**Background**

Machine-tending cells pick up round blanks and rings, some by the outside and some by the bore. The robots there need a three-jaw pneumatic parallel gripper that centres the work as it grips. Users make their own fingers. We are a small maker of gripping and clamping tools.

**Goals**

- Total grip of 650 N at 0.5 MPa, also when the grease has aged (friction 0.15), with the work 20 mm above the finger seats.
- Hold 3.3 kg by friction alone (coefficient 0.1) while lifting at 1 g.
- Travel of 6 mm per jaw, in 0.1 s.
- Signal both ends of travel.
- Works cost of at most 260 euros.

**Constraints**

- 600 a year. A special tool must pay back within two years. One fitter assembles with hand tools and an arbor press.
- Without fingers and fittings: within a 100 mm circle, 60 mm high, at most 0.8 kg.
- Filtered air of 0.3 to 0.7 MPa, 5 to 60 °C, through two M5 fittings on one side. The cell's valve keeps the pressure on at an emergency stop.
- Indoors, light dust, rare splashes that must be able to drain. H1 food-grade grease only.
- Robot plate: three M4 threads on a 63.5 mm circle, reached from the jaw side; a spigot 52 mm across and 2 mm high; a 4 mm pin on a 62 mm circle.
- Existing fingers: two M5 screws 13.5 mm apart on each jaw, a 10 mm slot that straddles the jaw 2 mm deep, and a cross key 4.5 mm wide and just under 2 mm high, its edges bevelled by 0.5 mm.
- Our slide-in switches need a T-groove with a 3.8 mm mouth, 5.4 mm wide inside and 3.8 mm deep.

## Design

## What the grip asks for

650 N over three jaws is 217 N each; at 0.7 MPa it becomes 303 N. Friction holds 0.1 × 650 = 65 N, and the work needs 3.3 × 2 × 9.81 = 64.7 N. The grip must therefore hold with old grease, because nothing is left over.

Outside and bore gripping need force both ways, so the drive is double-acting. At an emergency stop the cell's valve keeps the air on, so I add no spring.

## Making three jaws move as one

| Drive | Result at the limits | Verdict |
|---|---|---|
| Three radial cylinders | Each needs 217 / 0.5 = 434 mm², a bore of at least 23.5 mm; nothing links the jaws | Does not centre |
| One piston, three bell cranks | Three levers and three pins more; lever ends bear on lines | More pieces, higher contact stress |
| One piston, one three-armed wedge | One moving piece links all jaws through flat faces | Chosen |

Each wedge arm ends in a T-shaped hook in a slanted slot of its jaw. The hook's back pushes the jaw out and its shoulders pull it in.

## Wedge angle and bore

Shutting is the weaker direction, since the rod takes up area. With a 50 mm bore and a 16 mm rod, the pull at 0.5 MPa is π/4 × (50² − 16²) × 0.5 = 881 N. I allow 45 N for seal drag. At friction 0.15 (8.5°) the hooks pass on tan(angle − 8.5°).

- **45°:** 836 × 0.74 = 618 N, too little even before guide friction.
- **52°:** 836 × 0.95 = 793 N. This leaves 143 N for guide friction.
- **60°:** the piston travels 10.7 mm instead of 8.0. Head and cylinder each grow by 2.7 mm, to about 59.4 mm of the 60 allowed, and the load square to the hooks rises by cos 52° / cos 60° = 1.23.

I take 52°. A 45 mm bore would give (695 − 45) × 0.95 = 616 N, so the bore stays at 50.

## Fitting it into 60 mm

The piston carries a guide ring, a seal and a magnet, so its rim is 12 mm high. The rod bearing hangs 10 mm into the cylinder. Below that boss, the piston would sit 10 mm lower and the gripper would be about 64 mm high. So the piston is dished round the boss, and its cone nests in a recess of the cap. The gaps are 0.5 mm at the side of the boss and 0.3 mm at the ends. The height comes to 54.0 mm.

Cylinder and jaw guides share one body, which saves a joint and a seal. The spigot's 52 mm recess is also the bore that holds the cap.

## Hooks and jaw guides

At 0.7 MPa the pull is 1,234 N, or 411 N per hook. Square to the slope that is 411 / cos 52° = 668 N.

- **Stem:** 2.6 mm wide and 7.1 mm along the slope; 668 / 18.5 = 36 MPa.
- **Shoulders:** each bears on a width of 1 mm along the same 7.1 mm; 668 / 14.2 = 47 MPa on average.

Each jaw is an inverted T: a neck in a 10 mm slot and a foot in a slot 20 × 6 mm. When shut, 24 mm of foot lies in the guide. The finger load acts 34.4 mm above the hook's middle, so the moment is 303 × 34.4 = 10.4 N m. Taken as a pair of forces 16 mm apart, that is 650 N on about 97 mm², or 6.7 MPa on average. Without friction the jaw would push with 411 × 1.28 = 526 N, which makes it about 12 MPa. The aluminium yields at about 240 MPa, so strength asks for no separate rails; wear is to be tested. The play is 0.07 mm, of which anodising takes 0.03.

## Rod bearing

The rod runs in a bronze bush 10 mm long. If one jaw took the whole pull, the side force would be 1,234 × 1.28 = 1,580 N, or 10 MPa on 16 × 10 mm while its line crosses the axis inside the bush, as it does with the jaws shut. With the jaws open it crosses 2.1 mm above the bush. The piston's guide ring, 9.0 mm below the bush's middle, then takes the tilt, and the bush carries 1,580 × 16.1 / 9.0 = 2,830 N, or 18 MPa. Sintered bronze is commonly rated at about 20 MPa at rest and 10 moving, so its maker must confirm this.

The rod seal lies under the bush, so the press fit alone holds both against π/4 × (20² − 16²) × 0.7 = 79 N. The seat is 22 M7 for a bush of r6, at least 0.028 mm tight. I estimate 350 N of hold at 60 °C, still to be tested.

## Air, stops and switches

Each port has a 2.2 mm drilling into its chamber. A stroke at 0.5 MPa takes about 16 cm³ × 6 = 96 cm³ of free air, or 0.96 L/s. The drilling passes roughly 3.8 mm² × 0.2 × 6 = 4.6 L/s before losses.

The lower port opens into a relief of 51.1 mm. The piston seal is 50.6 mm across, so it passes the drilling untouched at assembly.

The piston's hub stops on the dividing wall and its rim on the cap. Air pushes the cap out with π/4 × 52² × 0.7 = 1.5 kN. A retaining ring takes that and needs no screws in a wall already crowded by the mounting holes. Its groove lies 2.5 mm from the face, not DIN 472's 4.5, but the shear there is only 1,487 / (π × 55 × 2.5) = 3.4 MPa; in shear the aluminium yields at about 140.

A piston stroke of 6 × tan 52° = 7.68 mm would leave the jaws only 5.87 mm on reversal, because hook play takes 0.1 / sin 52° = 0.13. The piston therefore travels 8.03 mm, which is 6.27 at the jaws. Cylinder, piston and cap set this stroke. I hold their lengths to ±0.05 mm, which costs the jaws at most 0.15 / tan 52° = 0.12. The jaws' 0.04 mm of play in height takes 0.04 / tan 52° = 0.03 more. That leaves 6.273 − 0.127 − 0.117 − 0.031 = 5.998 mm at worst, which is 6 mm to the nearest hundredth, with no reserve.

The wedge clears the pocket's floor by 0.3 mm and the cover by 0.27. Four lengths, held as closely, take at most 0.2 from either gap; a thin retaining ring takes less than 0.1 more from the lower one.

Both ports lie on one side; four switch grooves lie on the other two. Switch leads leave along the grooves and join the air tubes. A magnet ring on the piston works the switches.

## Pieces, and what 600 a year allows

| Piece | Material | Process | What it asks of the shape |
|---|---|---|---|
| Body | Aluminium 6061-T6 | Sawn from own profile, hollowed, turned, milled, hard anodised | Flats and grooves run the full height |
| Jaw, 3 | 16MnCr5 | Milled, slot broached, case-hardened, ground, blackened | Straight slot, grinding reliefs |
| Wedge with rod | 16MnCr5 | Turned, hooks milled, case-hardened, ground, rod chromed | Wheel access beside the hooks |
| Piston, cap | Aluminium 6061-T6 | Turned in two chuckings, anodised | All features round |
| Cover | Stainless 304 | Laser cut, countersunk | Flat |

Cost settles two of these. The profile die replaces T-slot milling of four grooves in every body. Broaching 1,800 jaw slots before hardening replaces wire-cutting them afterwards; the price is 0.1 mm of hook play.

Bought: bush with H1 oil, split acetal guide ring, X-ring, rod lip seal, two O-rings, two magnet halves, retaining ring DIN 472 52 × 2, M6 × 12 piston bolt and three M3 cover screws.

## Getting the hooks into the jaws

1. Push in the rod seal from the jaw side. Press the bush over it on a sizing mandrel.
2. Lower the wedge and hold it 6.2 mm above its open place.
3. Slide each jaw in until it is 3.5 mm outside its open place. Press the wedge down; the hooks enter the slots and draw the jaws in.
4. Fit the complete piston from the rear. Tighten its bolt to 6 N m with thread locker.
5. Fit the cap and retaining ring, and screw on the cover. Bore, seals, bush, guides and hooks get H1 grease as they go in.

For service, the ring, cap and piston bolt come out from the rear, then the piston with its seal. The rod seal needs the jaws and wedge taken out and the bush drawn toward the jaw side with an expanding puller.

## Check against the brief

| Target | Verdict |
|---|---|
| 650 N at 0.5 MPa, old grease | To be tested; estimated at 650 N when shut, no reserve |
| 3.3 kg | To be tested with the grip; 65 N against 64.7 N, no safety factor |
| 6 mm per jaw | Met to the nearest hundredth, no reserve: 6.273 mm, less 0.127 for hook play, 0.117 for tolerances and 0.031 for guide play, leaves 5.998 at worst |
| 0.1 s | To be tested with the user's valve and with check valves at the ports |
| End signals | Magnet moves 8.0 mm; switching to be tested |
| 100 mm circle, 60 mm high | Met: 86.8 mm over the corners of the open jaws' feet, and 54.0 mm |
| 0.8 kg | Estimated at 0.6 kg; to be weighed |
| 0.3 to 0.7 MPa, 5 to 60 °C | To be tested, above all the bush's hold when hot. At 0.3 MPa the grip is only about (529 − 45) × 650 / 836 = 376 N, enough for 1.9 kg; the user must be asked whether 3.3 kg is ever carried below 0.5 |
| M5 fittings on one side | Met |
| Robot plate, fingers, switch groove | Met; lead-in leaves 0.8 mm of the spigot guided |
| Dust, splashes | To be tested; the pocket drains through the guides |
| H1 grease | Met; the bush is ordered with H1 oil too |
| 600 a year, tool payback, bench assembly | Hand tools and a press suffice; payback not costed: die and broach must be set against two years' savings |
| 260 euros | Not costed; profile, broaching and retaining ring serve it, but prices and hours must be added up before release |

Not settled yet:

- The jaws have no wipers, so dust can reach the guides. If it wears them in the test, wipers must be added.
- The blackened jaws rely on grease against rust. If splashes defeat it, they need a better coating.
- Near the shut end a loaded jaw tilts in its play and presses on the hook's upper edge. I estimate 540 MPa there at 0.7 MPa of air, to be tested; if the edge wears, it must be rounded.

Falling work can hurt someone, so two weak spots weigh most:

- The wedge does not lock, so lost air means lost grip. Holding the work then is missed so far. Before release each port needs a piloted check valve screwed straight into it, with a hand vent for service. Still to be worked out are an M5 valve that fits beside its neighbour, the pilot lines that cross between the two, and how long the grip lasts as the seals leak. The model has neither the valves nor the vent.
- At 3.3 kg the grip has no safety factor; a factor of 2 would take 2 × 64.7 / 0.1 = 1,294 N. This stays open: the user must be asked whether fingers that also hold by shape are possible. The manual must call for a fence round the cell that stops thrown work.

design.py (build123d, millimetres) builds the pieces and their assembly, and ends with product, the parts list, where each made piece names the folder of its shop programs. Its other words: bodies: what moves as one, the first standing still; joins: how the copies of a body hold; joints: a tree, each at 0 in the pose drawn; flexible: thin and springy; stops: copies that meet at the end of a range; loops: pins that close a linkage; order: each copy with the way it comes from, and how far; show: about six seconds of the product at work; stands: false if it is held, hung or bolted down; mounted: what a wall, door or bench holds; along: threaded on before the wire is fixed; carries: the load of its use; yearly: how many are made in a year; spec: the ratings, loads, sizes and flows of such a product; aside: pushed off its place meanwhile; drives: what moves each axis; tools: tool points with their payload; tolerances: datums, sizes and fits that matter, by piece.

FILE: design.py
"""Three-jaw pneumatic centric gripper: bore 50, stroke 6 a jaw, 650 N at 0.5 MPa. Drawn with the jaws open."""

from math import acos, cos, degrees, pi, radians, sin, tan

from build123d import *


# Drive
BORE = 50
ROD_D = 16
STROKE = 6  # of each jaw
WEDGE_ANGLE = 52  # from the jaw's path; keeps the rated grip up to a friction of 0.15, with 45 N of seal drag
SLOPE = tan(radians(WEDGE_ANGLE))
OVERTRAVEL = 0.35  # of the piston; makes up for the play at the hooks and for lengths held to 0.05 either way
PISTON_STROKE = STROKE * SLOPE + OVERTRAVEL
STROKE_TIME = 0.1  # seconds
RATED_BAR, MOST_BAR = 5, 7
GRIP = 650  # newtons, all jaws together, at the rated pressure
PAYLOAD, FINGER_L = 3.3, 20  # kilograms, gripped so far over the bosses
JAWS = 3
JAW_ANGLES = [90 + k * 360 / JAWS for k in range(JAWS)]
SIDE_ANGLES = [a - 180 / JAWS for a in JAW_ANGLES]  # midway between the jaws

# Edges and holes
EDGE = 0.4
STEP_FILLET = 0.5
MOUTH = 0.2  # chamfer at a hole's mouth
DRILL_POINT = 140
LEAD_L = 1.2  # lead-in wherever a seal slides on; each mouth clears its seal
SEAT_LEAD, BORE_LEAD, ROD_LEAD = 0.7, 0.55, 0.45  # its depth at the cap's seat, the bore and the rod's end
# Blind holes: diameter, pitch or reamer's stock, depth of thread or fit, depth as drilled
FINGER_THREAD = (5, 0.8, 8, 10.5)  # M5
COVER_THREAD = (3, 0.5, 6, 7.2)  # M3
PORT_THREAD = (5, 0.8, 5.5, 7)  # M5 for an air fitting, whose gasket bears on the flat
ROD_THREAD = (6, 1, 10, 13)  # M6
DOWEL_HOLE = (4, 0.2, 6, 7)  # 4 H7 for a pin ISO 2338

# Body, outside
BARREL_D = 70
BODY_H = 50.7
HEAD_H = 18.7
HEAD_Z = BODY_H - HEAD_H
CORNER_D = 85
FLAT_R, FLAT_TURN = 34.5, 15  # six flats, each turned this far from the middle of its side; they graze the barrel too
MOUNT_PCD, MOUNT_D = 63.5, 4.5  # clearance for M4, ISO 273
MOUNT_SEAT_D, MOUNT_SEAT_DEPTH = 8, 5.2  # takes the head of ISO 4762 M4
GROOVE_W, GROOVE_DEPTH, GROOVE_R = 5.4, 3.8, 0.4
GROOVE_MOUTH, GROOVE_LIP = 3.8, 0.9
GROOVE_ANGLES = [side + turn for side in SIDE_ANGLES[1:] for turn in (-FLAT_TURN, FLAT_TURN)]
DOWEL_PCD, DOWEL_ANGLE = 62, JAW_ANGLES[0]
PORTS = [(SIDE_ANGLES[0] - FLAT_TURN, 10.7), (SIDE_ANGLES[0] + FLAT_TURN, 31.2)]  # angle and height: to open, to shut
PORT_PASSAGE = 2.2

# Body, jaw guides
GUIDE_DEPTH = 14.2
GUIDE_Z = BODY_H - GUIDE_DEPTH
NECK_W = 10
FOOT_W, FOOT_H = 20, 6
POCKET_D = 25  # for the wedge; its floor is level with the guides and drains through them

# Body, cylinder
BORE_TOP = 32.5
SEAT_D, SEAT_TOP = 52, 9.8  # holds the cap; its mouth is the centring recess, 52 H8
PORT_RELIEF_D, PORT_RELIEF_TOP = BORE + 2 * BORE_LEAD, 11.8  # the lower port opens here, clear of the piston seal on its way in
RING_GROOVE_D, RING_GROOVE_W, RING_Z = 55, 2.15, 2.5  # DIN 472 for a bore of 52, but nearer the face than its 4.5: the load is only 1.5 kN

# Body, rod bearing: a boss that hangs into the cylinder; seal and bush go in straight from the pocket
BEARING_D, BEARING_Z, ROD_HOLE_D = 27, 22.5, 17
BUSH_D, BUSH_L, BUSH_TIGHT, BUSH_EDGE = 22, 10, 0.03, 0.3  # stock bush 16 x 22 x 10, r6 outside; its bore is sized last, to H7
BUSH_SEAT_D = 21.99  # the middle of 22 M7: this grip alone backs the rod seal against the air, also when warm
BUSH_SUNK = 0.2  # under the pocket's floor, clear of the jaws
BUSH_Z = GUIDE_Z - BUSH_SUNK - BUSH_L
ROD_SEAT_D, ROD_SEAT_H = 20, 2.9  # of the rod seal; the bush closes it
ROD_SEAT_LEAD, ROD_SEAT_LEAD_L = 0.4, 0.8

# Master jaw; its origin is the middle of the lower edge of its tip
GUIDE_PLAY, FOOT_SIDE_PLAY = 0.07, 0.3  # hard anodising takes up 0.03
JAW_REACH = CORNER_D / 2  # open, the tips are flush with the corners
JAW_H = 17.5
JAW_L = 33.2  # inner end
JAW_W = NECK_W - GUIDE_PLAY
JAW_FOOT_W, JAW_FOOT_H = FOOT_W - FOOT_SIDE_PLAY, FOOT_H - GUIDE_PLAY
JAW_Z = GUIDE_Z + GUIDE_PLAY / 2
NOSE_H = 13.7  # the low inner end, which passes under the cover
BOSS_L, GAP_L, GAP_DEPTH = 9, 4.5, 2
BOSSES_L = 2 * BOSS_L + GAP_L
FINGER_HOLES = [-BOSS_L / 2, BOSS_L / 2 - BOSSES_L]
FOOT_CORNER = 1
FOOT_LEAD, FOOT_LEAD_ANGLE = 0.5, 20  # ramp on top of the foot's inner end, which leads it under the guide's roof
GRIND_STOCK, WHEEL_GAP = 0.1, 0.2  # the wheel that grinds the top of the foot stays off the neck
RELIEF_H, RELIEF_DEPTH = 1, 0.4  # grinding relief at the root of the neck
RELIEF_Z = JAW_FOOT_H + GRIND_STOCK

# Wedge; its origin is the middle of the underside of its head
WEDGE_GAP = 0.3  # over the pocket's floor when shut
WEDGE_Z = GUIDE_Z + WEDGE_GAP + PISTON_STROKE
WEDGE_D, WEDGE_H = 31.6, 5.6  # the rim trims the hooks' tips, so that they drop into the jaws' slots from above
HUB_D, ARM_W, ARM_FILLET = 22, 7, 4.5
HOOK_R = 17  # where the back of a hook meets the plane of the head's underside
HOOK_W, HOOK_T = 6, 2.4
STEM_W, STEM_L, STEM_R = 2.6, 3.1, 0.5  # the stem runs into the hook and into the hub with a radius
ROD_PLAY = 0.05  # hard chrome takes up 0.02
ROD_RELIEF_D, ROD_RELIEF_W = 15.2, 1

# Slanted T-slot in the jaw, for the hook
HOOK_PLAY, SLOT_R = 0.1, 0.3  # broached before hardening instead of wire-cut after it; the hook is ground to suit
SLOT_W, SLOT_MOUTH, LIP_T = 6.6, 4, 2.5  # the lips stay clear of the stem's radii
FUNNEL_L, FUNNEL_DEPTH = 3.4, 0.6  # lead-in round the slot's upper end
JAW_HOOK = (HOOK_R - JAW_REACH, WEDGE_Z - JAW_Z)  # where the back of the hook meets the head's underside, from the jaw's origin
WEDGE_LIFT = 6.2  # at assembly, holds the hooks just over the jaws

# Piston; its origin is in the plane of its rim's underside. Only its guide ring and its seal touch the bore
PISTON_H, PISTON_RIM_H = 12.5, 12
PISTON_HUB_D, PISTON_PLAY = 36, 0.3
PISTON_FLANGE_D = 47.5  # lets the air from the upper port pass
PISTON_Z = BORE_TOP - PISTON_H
BAND_GROOVE_D, BAND_GROOVE_W, BAND_GROOVE_Z = 46.9, 2.6, 1  # for the guide ring
SEAL_GROOVE_D, SEAL_GROOVE_W, SEAL_GROOVE_Z = 45.4, 3.1, 4.5  # squeezes the X-ring by 12 percent
MAGNET_Z, MAGNET_PLAY = 8.5, 0.1
SIDE_GAP, END_GAP = 0.5, 0.3  # where rod bearing, piston and cap nest in each other
NEST_D, NEST_Z = BEARING_D + 2 * SIDE_GAP, BEARING_Z - PISTON_Z - END_GAP  # room for the rod bearing
CONE_D, CONE_H = 20, 7.4  # under the nest, at 45 degrees
PILOT_DEPTH = 5
PILOT_GROOVE_D, PILOT_GROOVE_W, PILOT_GROOVE_Z = 18.3, 2.1, NEST_Z - 3.5  # for the O-ring round the rod's end
BOLT_HOLE_D, BOLT_SINK_D = 6.6, 13.6  # for ISO 10642 M6
ROD_L = WEDGE_Z - PISTON_Z - NEST_Z + PILOT_DEPTH

# Retaining ring, DIN 472 52 x 2
RING_T, RING_W = 2, 4.7
RING_LUG, RING_LUG_D = 6.7, 5.6  # how far a lug reaches in from the outer edge, and its round
RING_HOLE_D, RING_LUG_ANGLE = 2.5, 24

# Rear cap; its origin is the middle of the face that bears on the retaining ring
CAP_PLAY, CAP_END_PLAY = 0.1, 0.2  # the end play lets the retaining ring in
CAP_Z = RING_Z + RING_T
CAP_H = SEAT_TOP - CAP_Z - CAP_END_PLAY
CAP_GROOVE_D, CAP_GROOVE_W, CAP_GROOVE_Z = 48.8, 2.7, 1.5
CAP_STOP_D = 43  # too wide for the retaining ring's lugs, so that the cap can't be fitted turned over
CAP_STOP_H = PISTON_Z - PISTON_STROKE - CAP_Z
CAP_RECESS_D, CAP_RECESS_DEPTH = CONE_D + SIDE_GAP, CONE_H + END_GAP  # room for the piston's cone
CAP_BOSS_D, CAP_BOSS_H = 36, 1.8

# Cover
COVER_D, COVER_T = 45.5, 1
NOTCH_W, NOTCH_R = 11.2, 13.2
COVER_PCD, COVER_SINK_D = 39, 5.4  # a ring of the countersink stays bare round each head
COVER_HOLE_D = 4

# Bought parts
SCREW_HEAD_D, SCREW_RIM = 5, 0.1
SCREW_L = 6
CROSS_L, CROSS_W, CROSS_DEPTH, CROSS_CORE = 3, 0.6, 1.4, 1.8
BOLT_L, BOLT_HEAD_D = 12, 13.44  # ISO 10642 M6, at 6 N m with thread locker
BOLT_KEY, BOLT_KEY_DEPTH = 4, 2.5
MAGNET_OD, MAGNET_ID, MAGNET_H, MAGNET_SPLIT = 49, 36, 2.5, 0.4
BAND_T, BAND_W, BAND_SPLIT = 1.5, 2.5, 2  # guide ring
X_RING_CORD, X_RING_LOBE = 2.62, 0.5  # AS568 size 132
LIP_SEAL_H, LIP_SEAL_HEEL = 2.5, 1.2
LIP_SEAL_LIP, LIP_SEAL_SPREAD = 0.55, 0.2
CAP_SEAL, END_SEAL = (48, 2), (15.5, 1.5)  # bore and cord of the O-rings

UP, DOWN = (0, 0, 1), (0, 0, -1)
ON_BASE = (Align.CENTER, Align.CENTER, Align.MIN)
FROM_TOP = (Align.CENTER, Align.CENTER, Align.MAX)
OUTWARD, UPWARD = (Align.MIN, Align.CENTER), (Align.CENTER, Align.MIN)


def polar(r, angle, z=0):
    return (r * cos(radians(angle)), r * sin(radians(angle)), z)


def point_length(d):
    return d / 2 / tan(radians(DRILL_POINT / 2))


def blind_hole(sizes, mouth=MOUTH):
    """What drill, chamfer and tap or reamer take away, down from z = 0."""
    d, under, depth, drilled = sizes
    core = (d - under) / 2
    with BuildPart() as hole:
        with BuildSketch(Plane.XZ):
            Polygon((0, 0), (d / 2 + mouth, 0), (d / 2, -mouth), (d / 2, -depth), (core, -depth), (core, -drilled),
                    (0, -drilled - point_length(2 * core)), align=None)
        revolve(axis=Axis.Z)
    return hole.part


def hook_plane(x, z):
    """Square to the slope, through the back of a hook at (x, z): its x runs across, its y into the wedge."""
    return Plane((x, 0, z), x_dir=(0, 1, 0), z_dir=(-cos(radians(WEDGE_ANGLE)), 0, sin(radians(WEDGE_ANGLE))))


def slope_x(z, depth):
    """Where, at the height z of a jaw, the plane lies that is so deep inside the back of the hook."""
    return JAW_HOOK[0] - (z - JAW_HOOK[1]) / SLOPE - depth / sin(radians(WEDGE_ANGLE))


def port_plane(angle, z):
    return Plane(polar(FLAT_R, angle, z), z_dir=polar(1, angle))


def flat_reach(d):
    """The angle from the middle of a flat to where it meets the circle of diameter d."""
    return degrees(acos(2 * FLAT_R / d))


CORNER_SPAN = 180 / JAWS - FLAT_TURN - flat_reach(CORNER_D)  # half the angle of a round corner
WAIST_SPAN = FLAT_TURN - flat_reach(BARREL_D)  # half the angle of the barrel's round between two flats
FOOT_TIP = (slope_x(JAW_FOOT_H - FOOT_LEAD, HOOK_T + LIP_T), JAW_FOOT_H - FOOT_LEAD)  # where the foot's ramp meets the jaw's slanted face
FUNNEL_X, FUNNEL_W = slope_x(NOSE_H, 0) + EDGE - FUNNEL_L / 2, SLOT_W + 2 * EDGE


def head_outline():
    """Three round corners and three pieces of the barrel's round, joined by six flats."""
    with BuildSketch() as outline:
        with BuildLine():
            for a in SIDE_ANGLES:
                waist = CenterArc((0, 0), BARREL_D / 2, a - WAIST_SPAN, 2 * WAIST_SPAN)
                corner = CenterArc((0, 0), CORNER_D / 2, a + 180 / JAWS - CORNER_SPAN, 2 * CORNER_SPAN)
                Line(waist @ 1, corner @ 0)
                Line(corner @ 1, polar(BARREL_D / 2, a + 360 / JAWS - WAIST_SPAN))
        make_face()
    return outline.sketch


def sensor_grooves():
    floor = FLAT_R - GROOVE_DEPTH
    with BuildSketch() as grooves:
        for a in GROOVE_ANGLES:
            with Locations(Rot(0, 0, a) * Pos(floor, 0)):
                RectangleRounded(GROOVE_DEPTH - GROOVE_LIP, GROOVE_W, GROOVE_R, align=OUTWARD)
                Rectangle(2 * GROOVE_DEPTH, GROOVE_MOUTH, align=OUTWARD)
    return grooves.sketch


def guide_necks():
    with BuildSketch() as slots:
        with PolarLocations(0, JAWS, JAW_ANGLES[0]):
            Rectangle(CORNER_D, NECK_W, align=OUTWARD)
    return slots.sketch


def bolt_seats():
    with BuildSketch() as seats:
        with PolarLocations(MOUNT_PCD / 2 + MOUNT_SEAT_D / 2, JAWS, SIDE_ANGLES[0]):
            SlotCenterToCenter(MOUNT_SEAT_D, MOUNT_SEAT_D)
    return seats.sketch


def cylinder_profile():
    """Radius and height of the cap's seat, the port's relief and the bore, from the rear; the ring's groove comes later."""
    return [(SEAT_D / 2 + SEAT_LEAD, 0), (SEAT_D / 2, LEAD_L), (SEAT_D / 2, SEAT_TOP), (PORT_RELIEF_D / 2, SEAT_TOP),
            (PORT_RELIEF_D / 2, PORT_RELIEF_TOP), (BORE / 2, PORT_RELIEF_TOP + LEAD_L), (BORE / 2, BORE_TOP)]


def bearing_profile():
    """Radius and height of the seats of bush and rod seal, from the pocket's floor down."""
    floor = BUSH_Z - ROD_SEAT_H
    return [(BUSH_SEAT_D / 2 + EDGE, GUIDE_Z), (BUSH_SEAT_D / 2, GUIDE_Z - EDGE), (BUSH_SEAT_D / 2, BUSH_Z), (ROD_SEAT_D / 2 + ROD_SEAT_LEAD, BUSH_Z),
            (ROD_SEAT_D / 2, BUSH_Z - ROD_SEAT_LEAD_L), (ROD_SEAT_D / 2, floor), (ROD_HOLE_D / 2, floor), (ROD_HOLE_D / 2, BEARING_Z)]


def make_body():
    with BuildPart() as body:
        # The head's outline over the whole height, turned down to the barrel below the head
        extrude(head_outline(), amount=BODY_H)
        with BuildSketch(Plane.XZ):
            Polygon((BARREL_D / 2 - EDGE, 0), (CORNER_D, 0), (CORNER_D, HEAD_Z), (BARREL_D / 2, HEAD_Z), (BARREL_D / 2, EDGE), align=None)
        revolve(axis=Axis.Z, mode=Mode.SUBTRACT)

        # Wedge pocket, the necks of the guides, and the open seats of the mounting bolts
        with BuildSketch(Plane.XY.offset(GUIDE_Z)):
            Circle(POCKET_D / 2)
            add(guide_necks())
        extrude(amount=HEAD_H, mode=Mode.SUBTRACT)
        with BuildPart(mode=Mode.SUBTRACT) as seats:
            with BuildSketch(Plane.XY.offset(BODY_H - MOUNT_SEAT_DEPTH)):
                add(bolt_seats())
            extrude(amount=MOUNT_SEAT_DEPTH)
            fillet(seats.edges().group_by(Axis.Z)[0], STEP_FILLET)
        chamfer(body.edges().group_by(Axis.Z)[-1], EDGE)

        # Feet of the guides, sensor grooves
        with BuildSketch(*[Plane((0, 0, GUIDE_Z), x_dir=polar(1, a + 90), z_dir=polar(1, a)) for a in JAW_ANGLES]):
            Rectangle(FOOT_W, FOOT_H, align=UPWARD)
            with Locations((0, FOOT_H)):
                Trapezoid(NECK_W + 2 * EDGE, EDGE, 45, align=UPWARD)
        extrude(amount=CORNER_D, mode=Mode.SUBTRACT)
        extrude(sensor_grooves(), amount=BODY_H, mode=Mode.SUBTRACT)

        # Cylinder and rod bearing; behind the retaining ring's groove a second lead-in takes up the cap's O-ring
        with BuildSketch(Plane.XZ):
            Polygon((0, 0), *cylinder_profile(), (BEARING_D / 2, BORE_TOP), (BEARING_D / 2, BEARING_Z),
                    *reversed(bearing_profile()), (0, GUIDE_Z), align=None)
            with Locations((0, RING_Z)):
                Rectangle(RING_GROOVE_D / 2, RING_GROOVE_W, align=Align.MIN)
            with Locations((SEAT_D / 2, RING_Z + RING_GROOVE_W)):
                Polygon((0, 0), (SEAT_LEAD, 0), (0, LEAD_L), align=None)
        revolve(axis=Axis.Z, mode=Mode.SUBTRACT)

        # Mounting holes, cover threads (their mouths clear the screws' heads), dowel hole
        with PolarLocations(MOUNT_PCD / 2, JAWS, SIDE_ANGLES[0]):
            Cylinder(MOUNT_D / 2, BODY_H, align=ON_BASE, mode=Mode.SUBTRACT)
            with Locations((0, 0, BODY_H - MOUNT_SEAT_DEPTH)):
                Cone(MOUNT_D / 2, MOUNT_D / 2 + MOUTH, MOUTH, align=FROM_TOP, mode=Mode.SUBTRACT)
        with Locations([polar(COVER_PCD / 2, a, BODY_H) for a in SIDE_ANGLES]):
            add(blind_hole(COVER_THREAD, EDGE), mode=Mode.SUBTRACT)
        with Locations(Plane(polar(DOWEL_PCD / 2, DOWEL_ANGLE), z_dir=DOWN)):
            add(blind_hole(DOWEL_HOLE), mode=Mode.SUBTRACT)

        # Air ports
        with Locations([port_plane(*port) for port in PORTS]):
            add(blind_hole(PORT_THREAD), mode=Mode.SUBTRACT)
            Cylinder(PORT_PASSAGE / 2, FLAT_R - BORE / 2 + 1, align=FROM_TOP, mode=Mode.SUBTRACT)
    return body.part


def make_jaw():
    with BuildPart() as jaw:
        # Foot, with the corners of its tip bevelled
        Box(JAW_L, JAW_FOOT_W, JAW_FOOT_H, align=(Align.MAX, Align.CENTER, Align.MIN))
        chamfer(jaw.edges().filter_by(Axis.Z).group_by(Axis.X)[-1], FOOT_CORNER)
        chamfer(jaw.edges().filter_by(Axis.X), EDGE)

        # Neck and bosses
        with BuildSketch(Plane.YZ):
            Rectangle(JAW_W, JAW_H, align=UPWARD)
            Rectangle(JAW_W + 2 * WHEEL_GAP, RELIEF_Z, align=UPWARD)
            with Locations([(side * JAW_W / 2, RELIEF_Z + RELIEF_H / 2) for side in (-1, 1)]):
                Rectangle(2 * RELIEF_DEPTH, RELIEF_H, mode=Mode.SUBTRACT)
        extrude(amount=-JAW_L)
        with BuildSketch(Plane.XZ):
            with Locations((-BOSSES_L, NOSE_H)):
                RectangleRounded(JAW_L, JAW_H, STEP_FILLET, align=(Align.MAX, Align.MIN))
            with Locations((-BOSS_L - GAP_L, JAW_H - GAP_DEPTH)):
                RectangleRounded(GAP_L, JAW_H, STEP_FILLET, align=Align.MIN)
        extrude(amount=NECK_W, both=True, mode=Mode.SUBTRACT)
        chamfer(jaw.edges().group_by(Axis.Z)[-1], EDGE)
        with Locations([(x, 0, JAW_H) for x in FINGER_HOLES]):
            add(blind_hole(FINGER_THREAD), mode=Mode.SUBTRACT)

        # Slanted inner face with the T-slot for the wedge's hook
        with BuildSketch(hook_plane(*JAW_HOOK)):
            with Locations((0, HOOK_T / 2)):
                RectangleRounded(SLOT_W, HOOK_T + HOOK_PLAY, SLOT_R)
            Rectangle(SLOT_MOUTH, HOOK_T + LIP_T, align=UPWARD)
            with Locations((0, HOOK_T + LIP_T)):
                Rectangle(2 * FOOT_W, JAW_H, align=UPWARD)
        extrude(amount=JAW_L, both=True, mode=Mode.SUBTRACT)

        # Lead-ins: for the guide at the sides of the neck and on top of the foot, and for the hook
        nose = jaw.edges().filter_by(Axis.Z).group_by(Axis.X)[0].sort_by(Axis.Y)
        chamfer([nose[0], nose[-1]], EDGE)
        with BuildSketch(Plane.XY.offset(FOOT_TIP[1]).shift_origin((FOOT_TIP[0], 0, FOOT_TIP[1])).rotated((0, -FOOT_LEAD_ANGLE, 0))):
            Rectangle(FOOT_H, FOOT_W)
            Rectangle(FOOT_H, JAW_W + 2 * WHEEL_GAP, mode=Mode.SUBTRACT)
        extrude(amount=2 * FOOT_LEAD, mode=Mode.SUBTRACT)
        with BuildSketch(Plane.XY.offset(NOSE_H)):
            with Locations((FUNNEL_X, 0)):
                RectangleRounded(FUNNEL_L, FUNNEL_W, FUNNEL_DEPTH + MOUTH)
        extrude(amount=FUNNEL_DEPTH, dir=DOWN, taper=45, mode=Mode.SUBTRACT)
    return jaw.part


def rod_profile():
    """Radius and height of the rod, from its end up to the head."""
    r = (ROD_D - ROD_PLAY) / 2
    return [(r - ROD_LEAD, -ROD_L), (r, LEAD_L - ROD_L), (r, -ROD_RELIEF_W),
            (ROD_RELIEF_D / 2, -ROD_RELIEF_W), (ROD_RELIEF_D / 2, 0)]


def wedge_outline():
    """Three arms on a round hub, out of a turned head."""
    with BuildSketch() as star:
        Circle(HUB_D / 2)
        with PolarLocations(0, JAWS):
            Rectangle(WEDGE_D, ARM_W, align=OUTWARD)
        fillet(star.vertices().sort_by_distance((0, 0, 0))[:2 * JAWS], ARM_FILLET)
        Circle(WEDGE_D / 2, mode=Mode.INTERSECT)
    return star.sketch


def make_wedge():
    with BuildPart() as wedge:
        extrude(wedge_outline(), amount=WEDGE_H)

        # Lead-in under the tips
        with BuildSketch(Plane.XZ):
            Polygon((WEDGE_D / 2 - EDGE, 0), (WEDGE_D / 2 + EDGE, 0), (WEDGE_D / 2 + EDGE, 2 * EDGE), align=None)
        revolve(axis=Axis.Z, mode=Mode.SUBTRACT)

        # Each arm ends in a slanted T-shaped hook. Beside it the hub is cut back, for the jaw and for the wheel that grinds
        # the shoulders from the side
        for k in range(JAWS):
            with BuildSketch(Plane(Rot(0, 0, k * 360 / JAWS) * hook_plane(HOOK_R, 0).location)):
                with Locations((0, HOOK_T + STEM_L)):
                    Rectangle(WEDGE_D, WEDGE_D / 2, align=(Align.CENTER, Align.MAX))
                Rectangle(HOOK_W, HOOK_T + STEM_L, align=UPWARD, mode=Mode.SUBTRACT)
                with Locations([(side * (STEM_W + HOOK_W) / 2, HOOK_T) for side in (-1, 1)]):
                    RectangleRounded(HOOK_W, STEM_L, STEM_R, align=UPWARD)
            extrude(amount=WEDGE_D / 2, both=True, mode=Mode.SUBTRACT)

        # Rod, tapped for the piston bolt
        with BuildSketch(Plane.XZ):
            Polygon((0, -ROD_L), *rod_profile(), (0, 0), align=None)
        revolve(axis=Axis.Z)
        with Locations(Plane((0, 0, -ROD_L), z_dir=DOWN)):
            add(blind_hole(ROD_THREAD), mode=Mode.SUBTRACT)
    return wedge.part


def piston_outside():
    """Radius and height of the piston's outside, from its cone up; grooves come later."""
    r = (BORE - PISTON_PLAY) / 2
    return [(CONE_D / 2, -CONE_H), (CONE_D / 2 + CONE_H, 0), (r - MOUTH, 0), (r, MOUTH), (r, MAGNET_Z), (PISTON_FLANGE_D / 2, MAGNET_Z),
            (PISTON_FLANGE_D / 2, PISTON_RIM_H - EDGE), (PISTON_FLANGE_D / 2 - EDGE, PISTON_RIM_H),
            (PISTON_HUB_D / 2, PISTON_RIM_H), (PISTON_HUB_D / 2, PISTON_H)]


def piston_inside():
    """Radius and height of the nest and the rod's pilot, from the top down; the groove comes later."""
    floor = NEST_Z - PILOT_DEPTH
    return [(NEST_D / 2 + EDGE, PISTON_H), (NEST_D / 2, PISTON_H - EDGE), (NEST_D / 2, NEST_Z),
            (ROD_D / 2 + EDGE, NEST_Z), (ROD_D / 2, NEST_Z - EDGE), (ROD_D / 2, floor), (BOLT_HOLE_D / 2, floor)]


def make_piston():
    with BuildPart() as piston:
        with BuildSketch(Plane.XZ):
            Polygon(*piston_outside(), *piston_inside(), (BOLT_HOLE_D / 2, (BOLT_SINK_D - BOLT_HOLE_D) / 2 - CONE_H), (BOLT_SINK_D / 2, -CONE_H), align=None)
            with Locations((BAND_GROOVE_D / 2, BAND_GROOVE_Z)):
                Rectangle(BORE, BAND_GROOVE_W, align=Align.MIN, mode=Mode.SUBTRACT)
            with Locations((SEAL_GROOVE_D / 2, SEAL_GROOVE_Z)):
                Rectangle(BORE, SEAL_GROOVE_W, align=Align.MIN, mode=Mode.SUBTRACT)
            with Locations((MAGNET_ID / 2 - MAGNET_PLAY / 2, MAGNET_Z)):
                Rectangle(BORE, MAGNET_H + MAGNET_PLAY, align=Align.MIN, mode=Mode.SUBTRACT)
            with Locations((0, PILOT_GROOVE_Z)):
                Rectangle(PILOT_GROOVE_D / 2, PILOT_GROOVE_W, align=Align.MIN, mode=Mode.SUBTRACT)
        revolve(axis=Axis.Z)
    return piston.part


def cap_outside():
    """Radius and height of the cap's outside, from its rear boss up to the piston's stop; the groove comes later."""
    r = (SEAT_D - CAP_PLAY) / 2
    return [(CAP_BOSS_D / 2 - EDGE, -CAP_BOSS_H), (CAP_BOSS_D / 2, EDGE - CAP_BOSS_H), (CAP_BOSS_D / 2, 0), (r - MOUTH, 0), (r, MOUTH),
            (r, CAP_H - MOUTH), (r - MOUTH, CAP_H), (CAP_STOP_D / 2, CAP_H), (CAP_STOP_D / 2, CAP_STOP_H - EDGE), (CAP_STOP_D / 2 - EDGE, CAP_STOP_H)]


def cap_inside():
    """Radius and height of the recess for the piston's cone, from the stop down."""
    return [(CAP_RECESS_D / 2 + CAP_RECESS_DEPTH, CAP_STOP_H), (CAP_RECESS_D / 2, CAP_STOP_H - CAP_RECESS_DEPTH)]


def make_cap():
    with BuildPart() as cap:
        with BuildSketch(Plane.XZ):
            Polygon((0, -CAP_BOSS_H), *cap_outside(), *cap_inside(), (0, CAP_STOP_H - CAP_RECESS_DEPTH), align=None)
            with Locations((CAP_GROOVE_D / 2, CAP_GROOVE_Z)):
                Rectangle(SEAT_D, CAP_GROOVE_W, align=Align.MIN, mode=Mode.SUBTRACT)
        revolve(axis=Axis.Z)
    return cap.part


def make_cover():
    with BuildPart() as cover:
        with BuildSketch():
            Circle(COVER_D / 2)
            with PolarLocations(NOTCH_R, JAWS, JAW_ANGLES[0]):
                Rectangle(COVER_D, NOTCH_W, align=OUTWARD, mode=Mode.SUBTRACT)
        extrude(amount=COVER_T)
        with Locations([polar(COVER_PCD / 2, a, COVER_T) for a in SIDE_ANGLES]):
            CounterSinkHole(COVER_HOLE_D / 2, COVER_SINK_D / 2, counter_sink_angle=90)
    return cover.part


def make_cover_screw():
    """M3 with a small countersunk head and a cross recess; the origin is the middle of the head's top."""
    r, head = COVER_THREAD[0] / 2, SCREW_HEAD_D / 2
    with BuildPart() as screw:
        with BuildSketch(Plane.XZ):
            Polygon((0, 0), (head, 0), (head, -SCREW_RIM), (r, r - head - SCREW_RIM), (r, EDGE - SCREW_L), (r - EDGE, -SCREW_L), (0, -SCREW_L), align=None)
        revolve(axis=Axis.Z)
        with BuildSketch(Plane.XZ, Plane.YZ):
            Polygon((-CROSS_L / 2, 0), (-CROSS_W / 2, -CROSS_DEPTH), (CROSS_W / 2, -CROSS_DEPTH), (CROSS_L / 2, 0), align=None)
        extrude(amount=CROSS_W / 2, both=True, mode=Mode.SUBTRACT)
        with BuildSketch():
            RegularPolygon(CROSS_CORE / 2, 4)
        with BuildSketch(Plane.XY.offset(-CROSS_DEPTH)):
            RegularPolygon(CROSS_W / 2, 4)
        loft(mode=Mode.SUBTRACT)
    return screw.part


def make_piston_bolt():
    """Countersunk; the origin is the middle of the head's top."""
    r, head = ROD_THREAD[0] / 2, BOLT_HEAD_D / 2
    with BuildPart() as bolt:
        with BuildSketch(Plane.XZ):
            Polygon((0, 0), (head, 0), (r, r - head), (r, EDGE - BOLT_L), (r - EDGE, -BOLT_L), (0, -BOLT_L), align=None)
        revolve(axis=Axis.Z)
        with BuildSketch():
            RegularPolygon(BOLT_KEY / 2, 6, major_radius=False)
        extrude(amount=-BOLT_KEY_DEPTH, mode=Mode.SUBTRACT)
    return bolt.part


def make_rod_bush():
    with BuildPart() as bush:
        Cylinder((BUSH_D + BUSH_TIGHT) / 2, BUSH_L, align=ON_BASE)
        Cylinder(ROD_D / 2, BUSH_L, align=ON_BASE, mode=Mode.SUBTRACT)
        chamfer(bush.edges().filter_by(GeomType.CIRCLE), BUSH_EDGE)
    return bush.part


def make_guide_ring():
    """Split, to spring into its groove; the split also lets the air through to the seal."""
    with BuildPart() as ring:
        with BuildSketch():
            Circle(BAND_GROOVE_D / 2 + BAND_T)
            Circle(BAND_GROOVE_D / 2, mode=Mode.SUBTRACT)
            Rectangle(BORE, BAND_SPLIT, align=OUTWARD, mode=Mode.SUBTRACT)
        extrude(amount=BAND_W)
    return ring.part


def make_magnet():
    """Half of the ring that works the switches."""
    with BuildPart() as magnet:
        with BuildSketch():
            Circle(MAGNET_OD / 2)
            Circle(MAGNET_ID / 2, mode=Mode.SUBTRACT)
            with Locations((MAGNET_SPLIT / 2, 0)):
                Rectangle(MAGNET_OD, MAGNET_OD, align=OUTWARD, mode=Mode.INTERSECT)
        extrude(amount=MAGNET_H)
    return magnet.part


def make_piston_seal():
    """X-ring, as it lies stretched on the floor of its groove."""
    span = X_RING_CORD - 2 * X_RING_LOBE
    with BuildPart() as ring:
        with BuildSketch(Plane.XZ):
            with Locations((SEAL_GROOVE_D / 2 + X_RING_CORD / 2, 0)):
                Rectangle(span + X_RING_LOBE / 2, span + X_RING_LOBE / 2)
                with GridLocations(span, span, 2, 2):
                    Circle(X_RING_LOBE)
        revolve(axis=Axis.Z)
    return ring.part


def make_rod_seal():
    """U-cup with its lips spread, toward the cylinder."""
    inner, outer = ROD_D / 2 - LIP_SEAL_SPREAD, ROD_SEAT_D / 2 + LIP_SEAL_SPREAD
    with BuildPart() as seal:
        with BuildSketch(Plane.XZ):
            Polygon((inner, 0), (inner + LIP_SEAL_LIP, 0), ((inner + outer) / 2, LIP_SEAL_H - LIP_SEAL_HEEL), (outer - LIP_SEAL_LIP, 0), (outer, 0),
                    (ROD_SEAT_D / 2, LIP_SEAL_H), (ROD_D / 2, LIP_SEAL_H), align=None)
        revolve(axis=Axis.Z)
    return seal.part


def o_ring(bore, cord):
    with BuildPart() as ring:
        Torus((bore + cord) / 2, cord / 2)
    return ring.part


def make_cap_seal():
    return o_ring(*CAP_SEAL)


def make_rod_end_seal():
    return o_ring(*END_SEAL)


def make_retaining_ring():
    """As it sits in its groove: widest opposite the gap, with two lugs for the pliers."""
    r = RING_GROOVE_D / 2
    with BuildPart() as ring:
        with BuildSketch():
            Circle(r)
            with Locations((RING_W / 4, 0)):
                Circle(r - RING_W * 3 / 4, mode=Mode.SUBTRACT)
            Polygon((0, 0), polar(2 * r, -RING_LUG_ANGLE), polar(2 * r, RING_LUG_ANGLE), align=None, mode=Mode.SUBTRACT)
            with Locations([polar(r - RING_LUG + RING_LUG_D / 2, side * RING_LUG_ANGLE) for side in (-1, 1)]):
                Circle(RING_LUG_D / 2)
                Circle(RING_HOLE_D / 2, mode=Mode.SUBTRACT)
        extrude(amount=RING_T)
    return ring.part


def thread(sizes, mouth, way, male=False):
    d, pitch, depth = sizes[:3]
    return {"male": male, "d": d, "pitch": pitch, "from": list(mouth), "to": [p + depth * w for p, w in zip(mouth, way)]}


def grip_point(angle):
    return polar(JAW_REACH - BOSSES_L / 2, angle, JAW_Z + JAW_H + FINGER_L)


if __name__ == "__main__":
    jaw, magnet, screw = make_jaw(), make_magnet(), make_cover_screw()
    screw_z = BODY_H + COVER_T + SCREW_RIM - (COVER_SINK_D - SCREW_HEAD_D) / 2
    assembly = Compound(children=[
        Location() * make_body(),  # Body-1
        *[Location(polar(JAW_REACH, a, JAW_Z), (0, 0, a)) * jaw for a in JAW_ANGLES],  # Jaw
        Location((0, 0, WEDGE_Z), (0, 0, JAW_ANGLES[0])) * make_wedge(),  # Wedge-1
        Location((0, 0, BUSH_Z)) * make_rod_bush(),  # Rod bush-1
        Location((0, 0, BUSH_Z - LIP_SEAL_H)) * make_rod_seal(),  # Rod seal-1
        Location((0, 0, PISTON_Z)) * make_piston(),  # Piston-1
        Location((0, 0, PISTON_Z + BAND_GROOVE_Z + (BAND_GROOVE_W - BAND_W) / 2)) * make_guide_ring(),  # Guide ring-1
        Location((0, 0, PISTON_Z + SEAL_GROOVE_Z + SEAL_GROOVE_W / 2)) * make_piston_seal(),  # Piston seal-1
        *[Location((0, 0, PISTON_Z + MAGNET_Z + MAGNET_PLAY / 2), (0, 0, a)) * magnet for a in (0, 180)],  # Magnet
        Location((0, 0, PISTON_Z + PILOT_GROOVE_Z + PILOT_GROOVE_W / 2)) * make_rod_end_seal(),  # Rod end seal-1
        Location((0, 0, PISTON_Z - CONE_H + (BOLT_SINK_D - BOLT_HEAD_D) / 2), (180, 0, 0)) * make_piston_bolt(),  # Piston bolt-1
        Location((0, 0, CAP_Z)) * make_cap(),  # Cap-1
        Location((0, 0, CAP_Z + CAP_GROOVE_Z + CAP_GROOVE_W / 2)) * make_cap_seal(),  # Cap seal-1
        Location((0, 0, RING_Z)) * make_retaining_ring(),  # Retaining ring-1
        Location((0, 0, BODY_H)) * make_cover(),  # Cover-1
        *[Location(polar(COVER_PCD / 2, a, screw_z)) * screw for a in SIDE_ANGLES],  # Cover screw
    ])

PULL = pi / 4 * (BORE ** 2 - ROD_D ** 2) / 10  # newtons a bar on the rod side, which shuts the jaws
JAW_NAMES = [(f"jaw {k + 1}", f"Jaw-{k + 1}", a) for k, a in enumerate(JAW_ANGLES)]
HOOK_MIDDLE = JAW_REACH + slope_x(JAW_HOOK[1] + WEDGE_H / 2, HOOK_T / 2)  # from the axis

product = {
    "name": "Three-jaw pneumatic centric gripper, size 50",
    "yearly": 600,
    "pieces": {
        "Body": {"folder": "body", "material": "aluminium 6061-T6", "finish": "#483f2e hard anodised aluminium",
                 "threads": [*[thread(COVER_THREAD, polar(COVER_PCD / 2, a, BODY_H), DOWN) for a in SIDE_ANGLES],
                             *[thread(PORT_THREAD, polar(FLAT_R, a, z), polar(-1, a)) for a, z in PORTS]]},
        "Jaw": {"folder": "jaw", "material": "case-hardening steel 16MnCr5", "finish": "blackened steel",
                "threads": [thread(FINGER_THREAD, (x, 0, JAW_H), DOWN) for x in FINGER_HOLES]},
        "Wedge": {"folder": "wedge", "material": "case-hardening steel 16MnCr5", "finish": "chrome",
                  "threads": [thread(ROD_THREAD, (0, 0, -ROD_L), UP)]},
        "Piston": {"folder": "piston", "material": "aluminium 6061-T6", "finish": "anodised aluminium"},
        "Cap": {"folder": "cap", "material": "aluminium 6061-T6", "finish": "anodised aluminium"},
        "Cover": {"folder": "cover", "material": "stainless steel 304", "finish": "stainless steel"},
        "Cover screw": {"bought": "countersunk cross-recess screw M3x6, small head", "material": "stainless steel 304", "finish": "stainless steel",
                        "threads": [thread((*COVER_THREAD[:2], SCREW_L - COVER_T), (0, 0, -SCREW_L), UP, male=True)]},
        "Piston bolt": {"bought": "ISO10642 M6x12"},
        "Rod bush": {"bought": "self-lubricating bronze plain bush 16 x 22 x 10, with food-grade H1 oil", "material": "sintered bronze", "finish": "bronze"},
        "Guide ring": {"bought": "split piston guide ring (wear ring) 50 x 47 x 2.5", "material": "acetal (POM)", "finish": "white plastic", "flexible": True},
        "Magnet": {"bought": "bonded neodymium magnet, half ring 49 x 36 x 2.5", "material": "bonded NdFeB", "finish": "dark grey plastic", "grams": 6.4},
        "Piston seal": {"bought": "X-ring 44.12 x 2.62 NBR 70", "material": "rubber NBR", "finish": "black rubber"},
        "Rod seal": {"bought": "pneumatic rod lip seal 16 x 20 x 2.5 NBR", "material": "rubber NBR", "finish": "black rubber"},
        "Cap seal": {"bought": "ORING 48x2", "material": "rubber NBR"},
        "Rod end seal": {"bought": "ORING 15.5x1.5", "material": "rubber NBR"},
        "Retaining ring": {"bought": "internal retaining ring (circlip) DIN 472 52x2", "material": "spring steel", "finish": "blackened steel", "flexible": True},
    },
    "bodies": {
        "frame": ["Body-1"],
        "piston": ["Piston-1", "Wedge-1", "Piston bolt-1", "Guide ring-1", "Piston seal-1", "Rod end seal-1", "Magnet-1", "Magnet-2"],
        **{name: [copy] for name, copy, a in JAW_NAMES},
    },
    "joins": [["Rod bush-1", "Body-1", "press"],
              *[[f"Magnet-{k}", "Piston-1", "glue"] for k in (1, 2)]],  # the halves push each other apart, and must stay off the bore
    "joints": [
        {"name": "piston", "type": "slide", "on": "frame", "moves": "piston", "at": [0, 0, BORE_TOP], "axis": UP, "range": [-PISTON_STROKE, 0]},
        *[{"name": name, "type": "slide", "on": "frame", "moves": name, "at": polar(JAW_REACH - JAW_L / 2, a, GUIDE_Z + FOOT_H / 2),
           "axis": polar(1, a), "range": [-PISTON_STROKE / SLOPE, 0]} for name, copy, a in JAW_NAMES],
    ],
    "stops": [{"joint": "piston", "at": 0, "between": ["Piston-1", "Body-1"]},
              {"joint": "piston", "at": -PISTON_STROKE, "between": ["Piston-1", "Cap-1"]}],
    "loops": [{"type": "slot", "between": [name, "piston"], "at": polar(HOOK_MIDDLE, a, WEDGE_Z + WEDGE_H / 2),
               "axis": polar(1, a + 90), "along": polar(-cos(radians(WEDGE_ANGLE)), a, sin(radians(WEDGE_ANGLE)))} for name, copy, a in JAW_NAMES],
    # Supply: air at 3 to 7 bar from a 5/2 valve outside, to the two M5 ports. Nothing electric is fitted.
    # The forces are those that shut the jaws; opening, the piston pushes a ninth harder
    "drives": [{"joint": "piston", "by": ["Body-1", "Piston-1"], "rated": round(PULL * RATED_BAR), "peak": round(PULL * MOST_BAR),
                "speed": round(PISTON_STROKE / STROKE_TIME)}],
    "tools": [{"on": "Jaw-1", "at": grip_point(JAW_ANGLES[0]), "payload_kg": PAYLOAD}],
    # Bore, seals, bush, guides and hooks get food-grade H1 grease as they go in
    "order": [
        {"put": ["Body-1"]},
        {"put": ["Rod seal-1"], "from": UP, "travel": 30},
        # The bush is pressed in on a sizing mandrel of 16 m5, which keeps its bore from closing and ends short of the seal.
        {"put": ["Rod bush-1"], "from": UP, "travel": 30},
        {"put": ["Wedge-1"], "from": UP, "travel": 40},
        # The wedge is held lifted while the jaws slide in one by one to 3.5 short of their place (within 0.7).
        # When it is pressed straight down, the hooks drop into the funnels, land on the lips and draw all three jaws home.
        *[{"put": [copy], "from": polar(1, a), "travel": 40, "aside": {"Wedge-1": (0, 0, WEDGE_LIFT)}} for name, copy, a in JAW_NAMES],
        {"group": "piston", "steps": [
            {"put": ["Piston-1"]},
            {"put": ["Piston seal-1"], "from": UP, "travel": 12},
            {"put": ["Guide ring-1"], "from": DOWN, "travel": 12},
            {"put": ["Magnet-1"], "from": [1, 0, 0], "travel": 30},
            {"put": ["Magnet-2"], "from": [-1, 0, 0], "travel": 30},
            {"put": ["Rod end seal-1"], "from": UP, "travel": 20}]},
        {"put": ["@piston"], "from": DOWN, "travel": 40},
        {"put": ["Piston bolt-1"], "from": DOWN, "travel": 40},
        {"group": "cap", "steps": [{"put": ["Cap-1"]}, {"put": ["Cap seal-1"], "from": UP, "travel": 10}]},
        {"put": ["@cap"], "from": DOWN, "travel": 15},
        {"put": ["Retaining ring-1"], "from": DOWN, "travel": 10},
        {"put": ["Cover-1"], "from": UP, "travel": 10},
        {"put": [f"Cover screw-{k + 1}" for k in range(JAWS)], "from": UP, "travel": 12},
    ],
    "show": [{"move": {"piston": -shut * PISTON_STROKE}, "seconds": seconds} for shut, seconds in ((1, 1.5), (1, 0.5), (0, 1.5), (1, 1), (1, 0.5), (0, 1))],
    "carries": [{"on": [copy for name, copy, a in JAW_NAMES], "newtons": round(2 * PAYLOAD * 9.81)}],  # the payload, lifted at 1 g
    "stands": False,
    "mounted": ["Body-1"],
    "tolerances": {"Body": {"features": [{"at": [BUSH_SEAT_D / 2, 0, BUSH_Z + BUSH_L / 2], "size": "JS7", "ra": 0.8}]}},  # the bush's seat, 22 M7
    "spec": {
        "grams": 700,
        "size": [None, None, GUIDE_Z + JAW_H],
        "mates": [["Body-1", "M5"], ["Body-1", f"PCD {MOUNT_PCD}"], ["Jaw-1", "M5"]],
        "work": [{"drive": "piston", "by": "fluid", "out": "jaw 1", "travel": STROKE, "newtons": GRIP, "rated": round(PULL * RATED_BAR)}],
        "loads": [{"in": "Body-1", "bar": MOST_BAR},
                  *[{"on": copy, "newtons": round(GRIP / JAWS * MOST_BAR / RATED_BAR), "way": polar(1, a), "at": grip_point(a)}
                    for name, copy, a in JAW_NAMES]],
        # Each port feeds its own side of the piston, whose seal keeps the two apart.
        "flows": [{"of": "air", "bar": MOST_BAR, "in": polar(FLAT_R - 1, a, z), "out": polar((BORE + CAP_STOP_D) / 4, a + 180, room), "bore": 2}
                  for (a, z), room in zip(PORTS, (PISTON_Z - PISTON_STROKE / 2, PISTON_Z + (PISTON_H + PISTON_RIM_H) / 2))],
    },
}
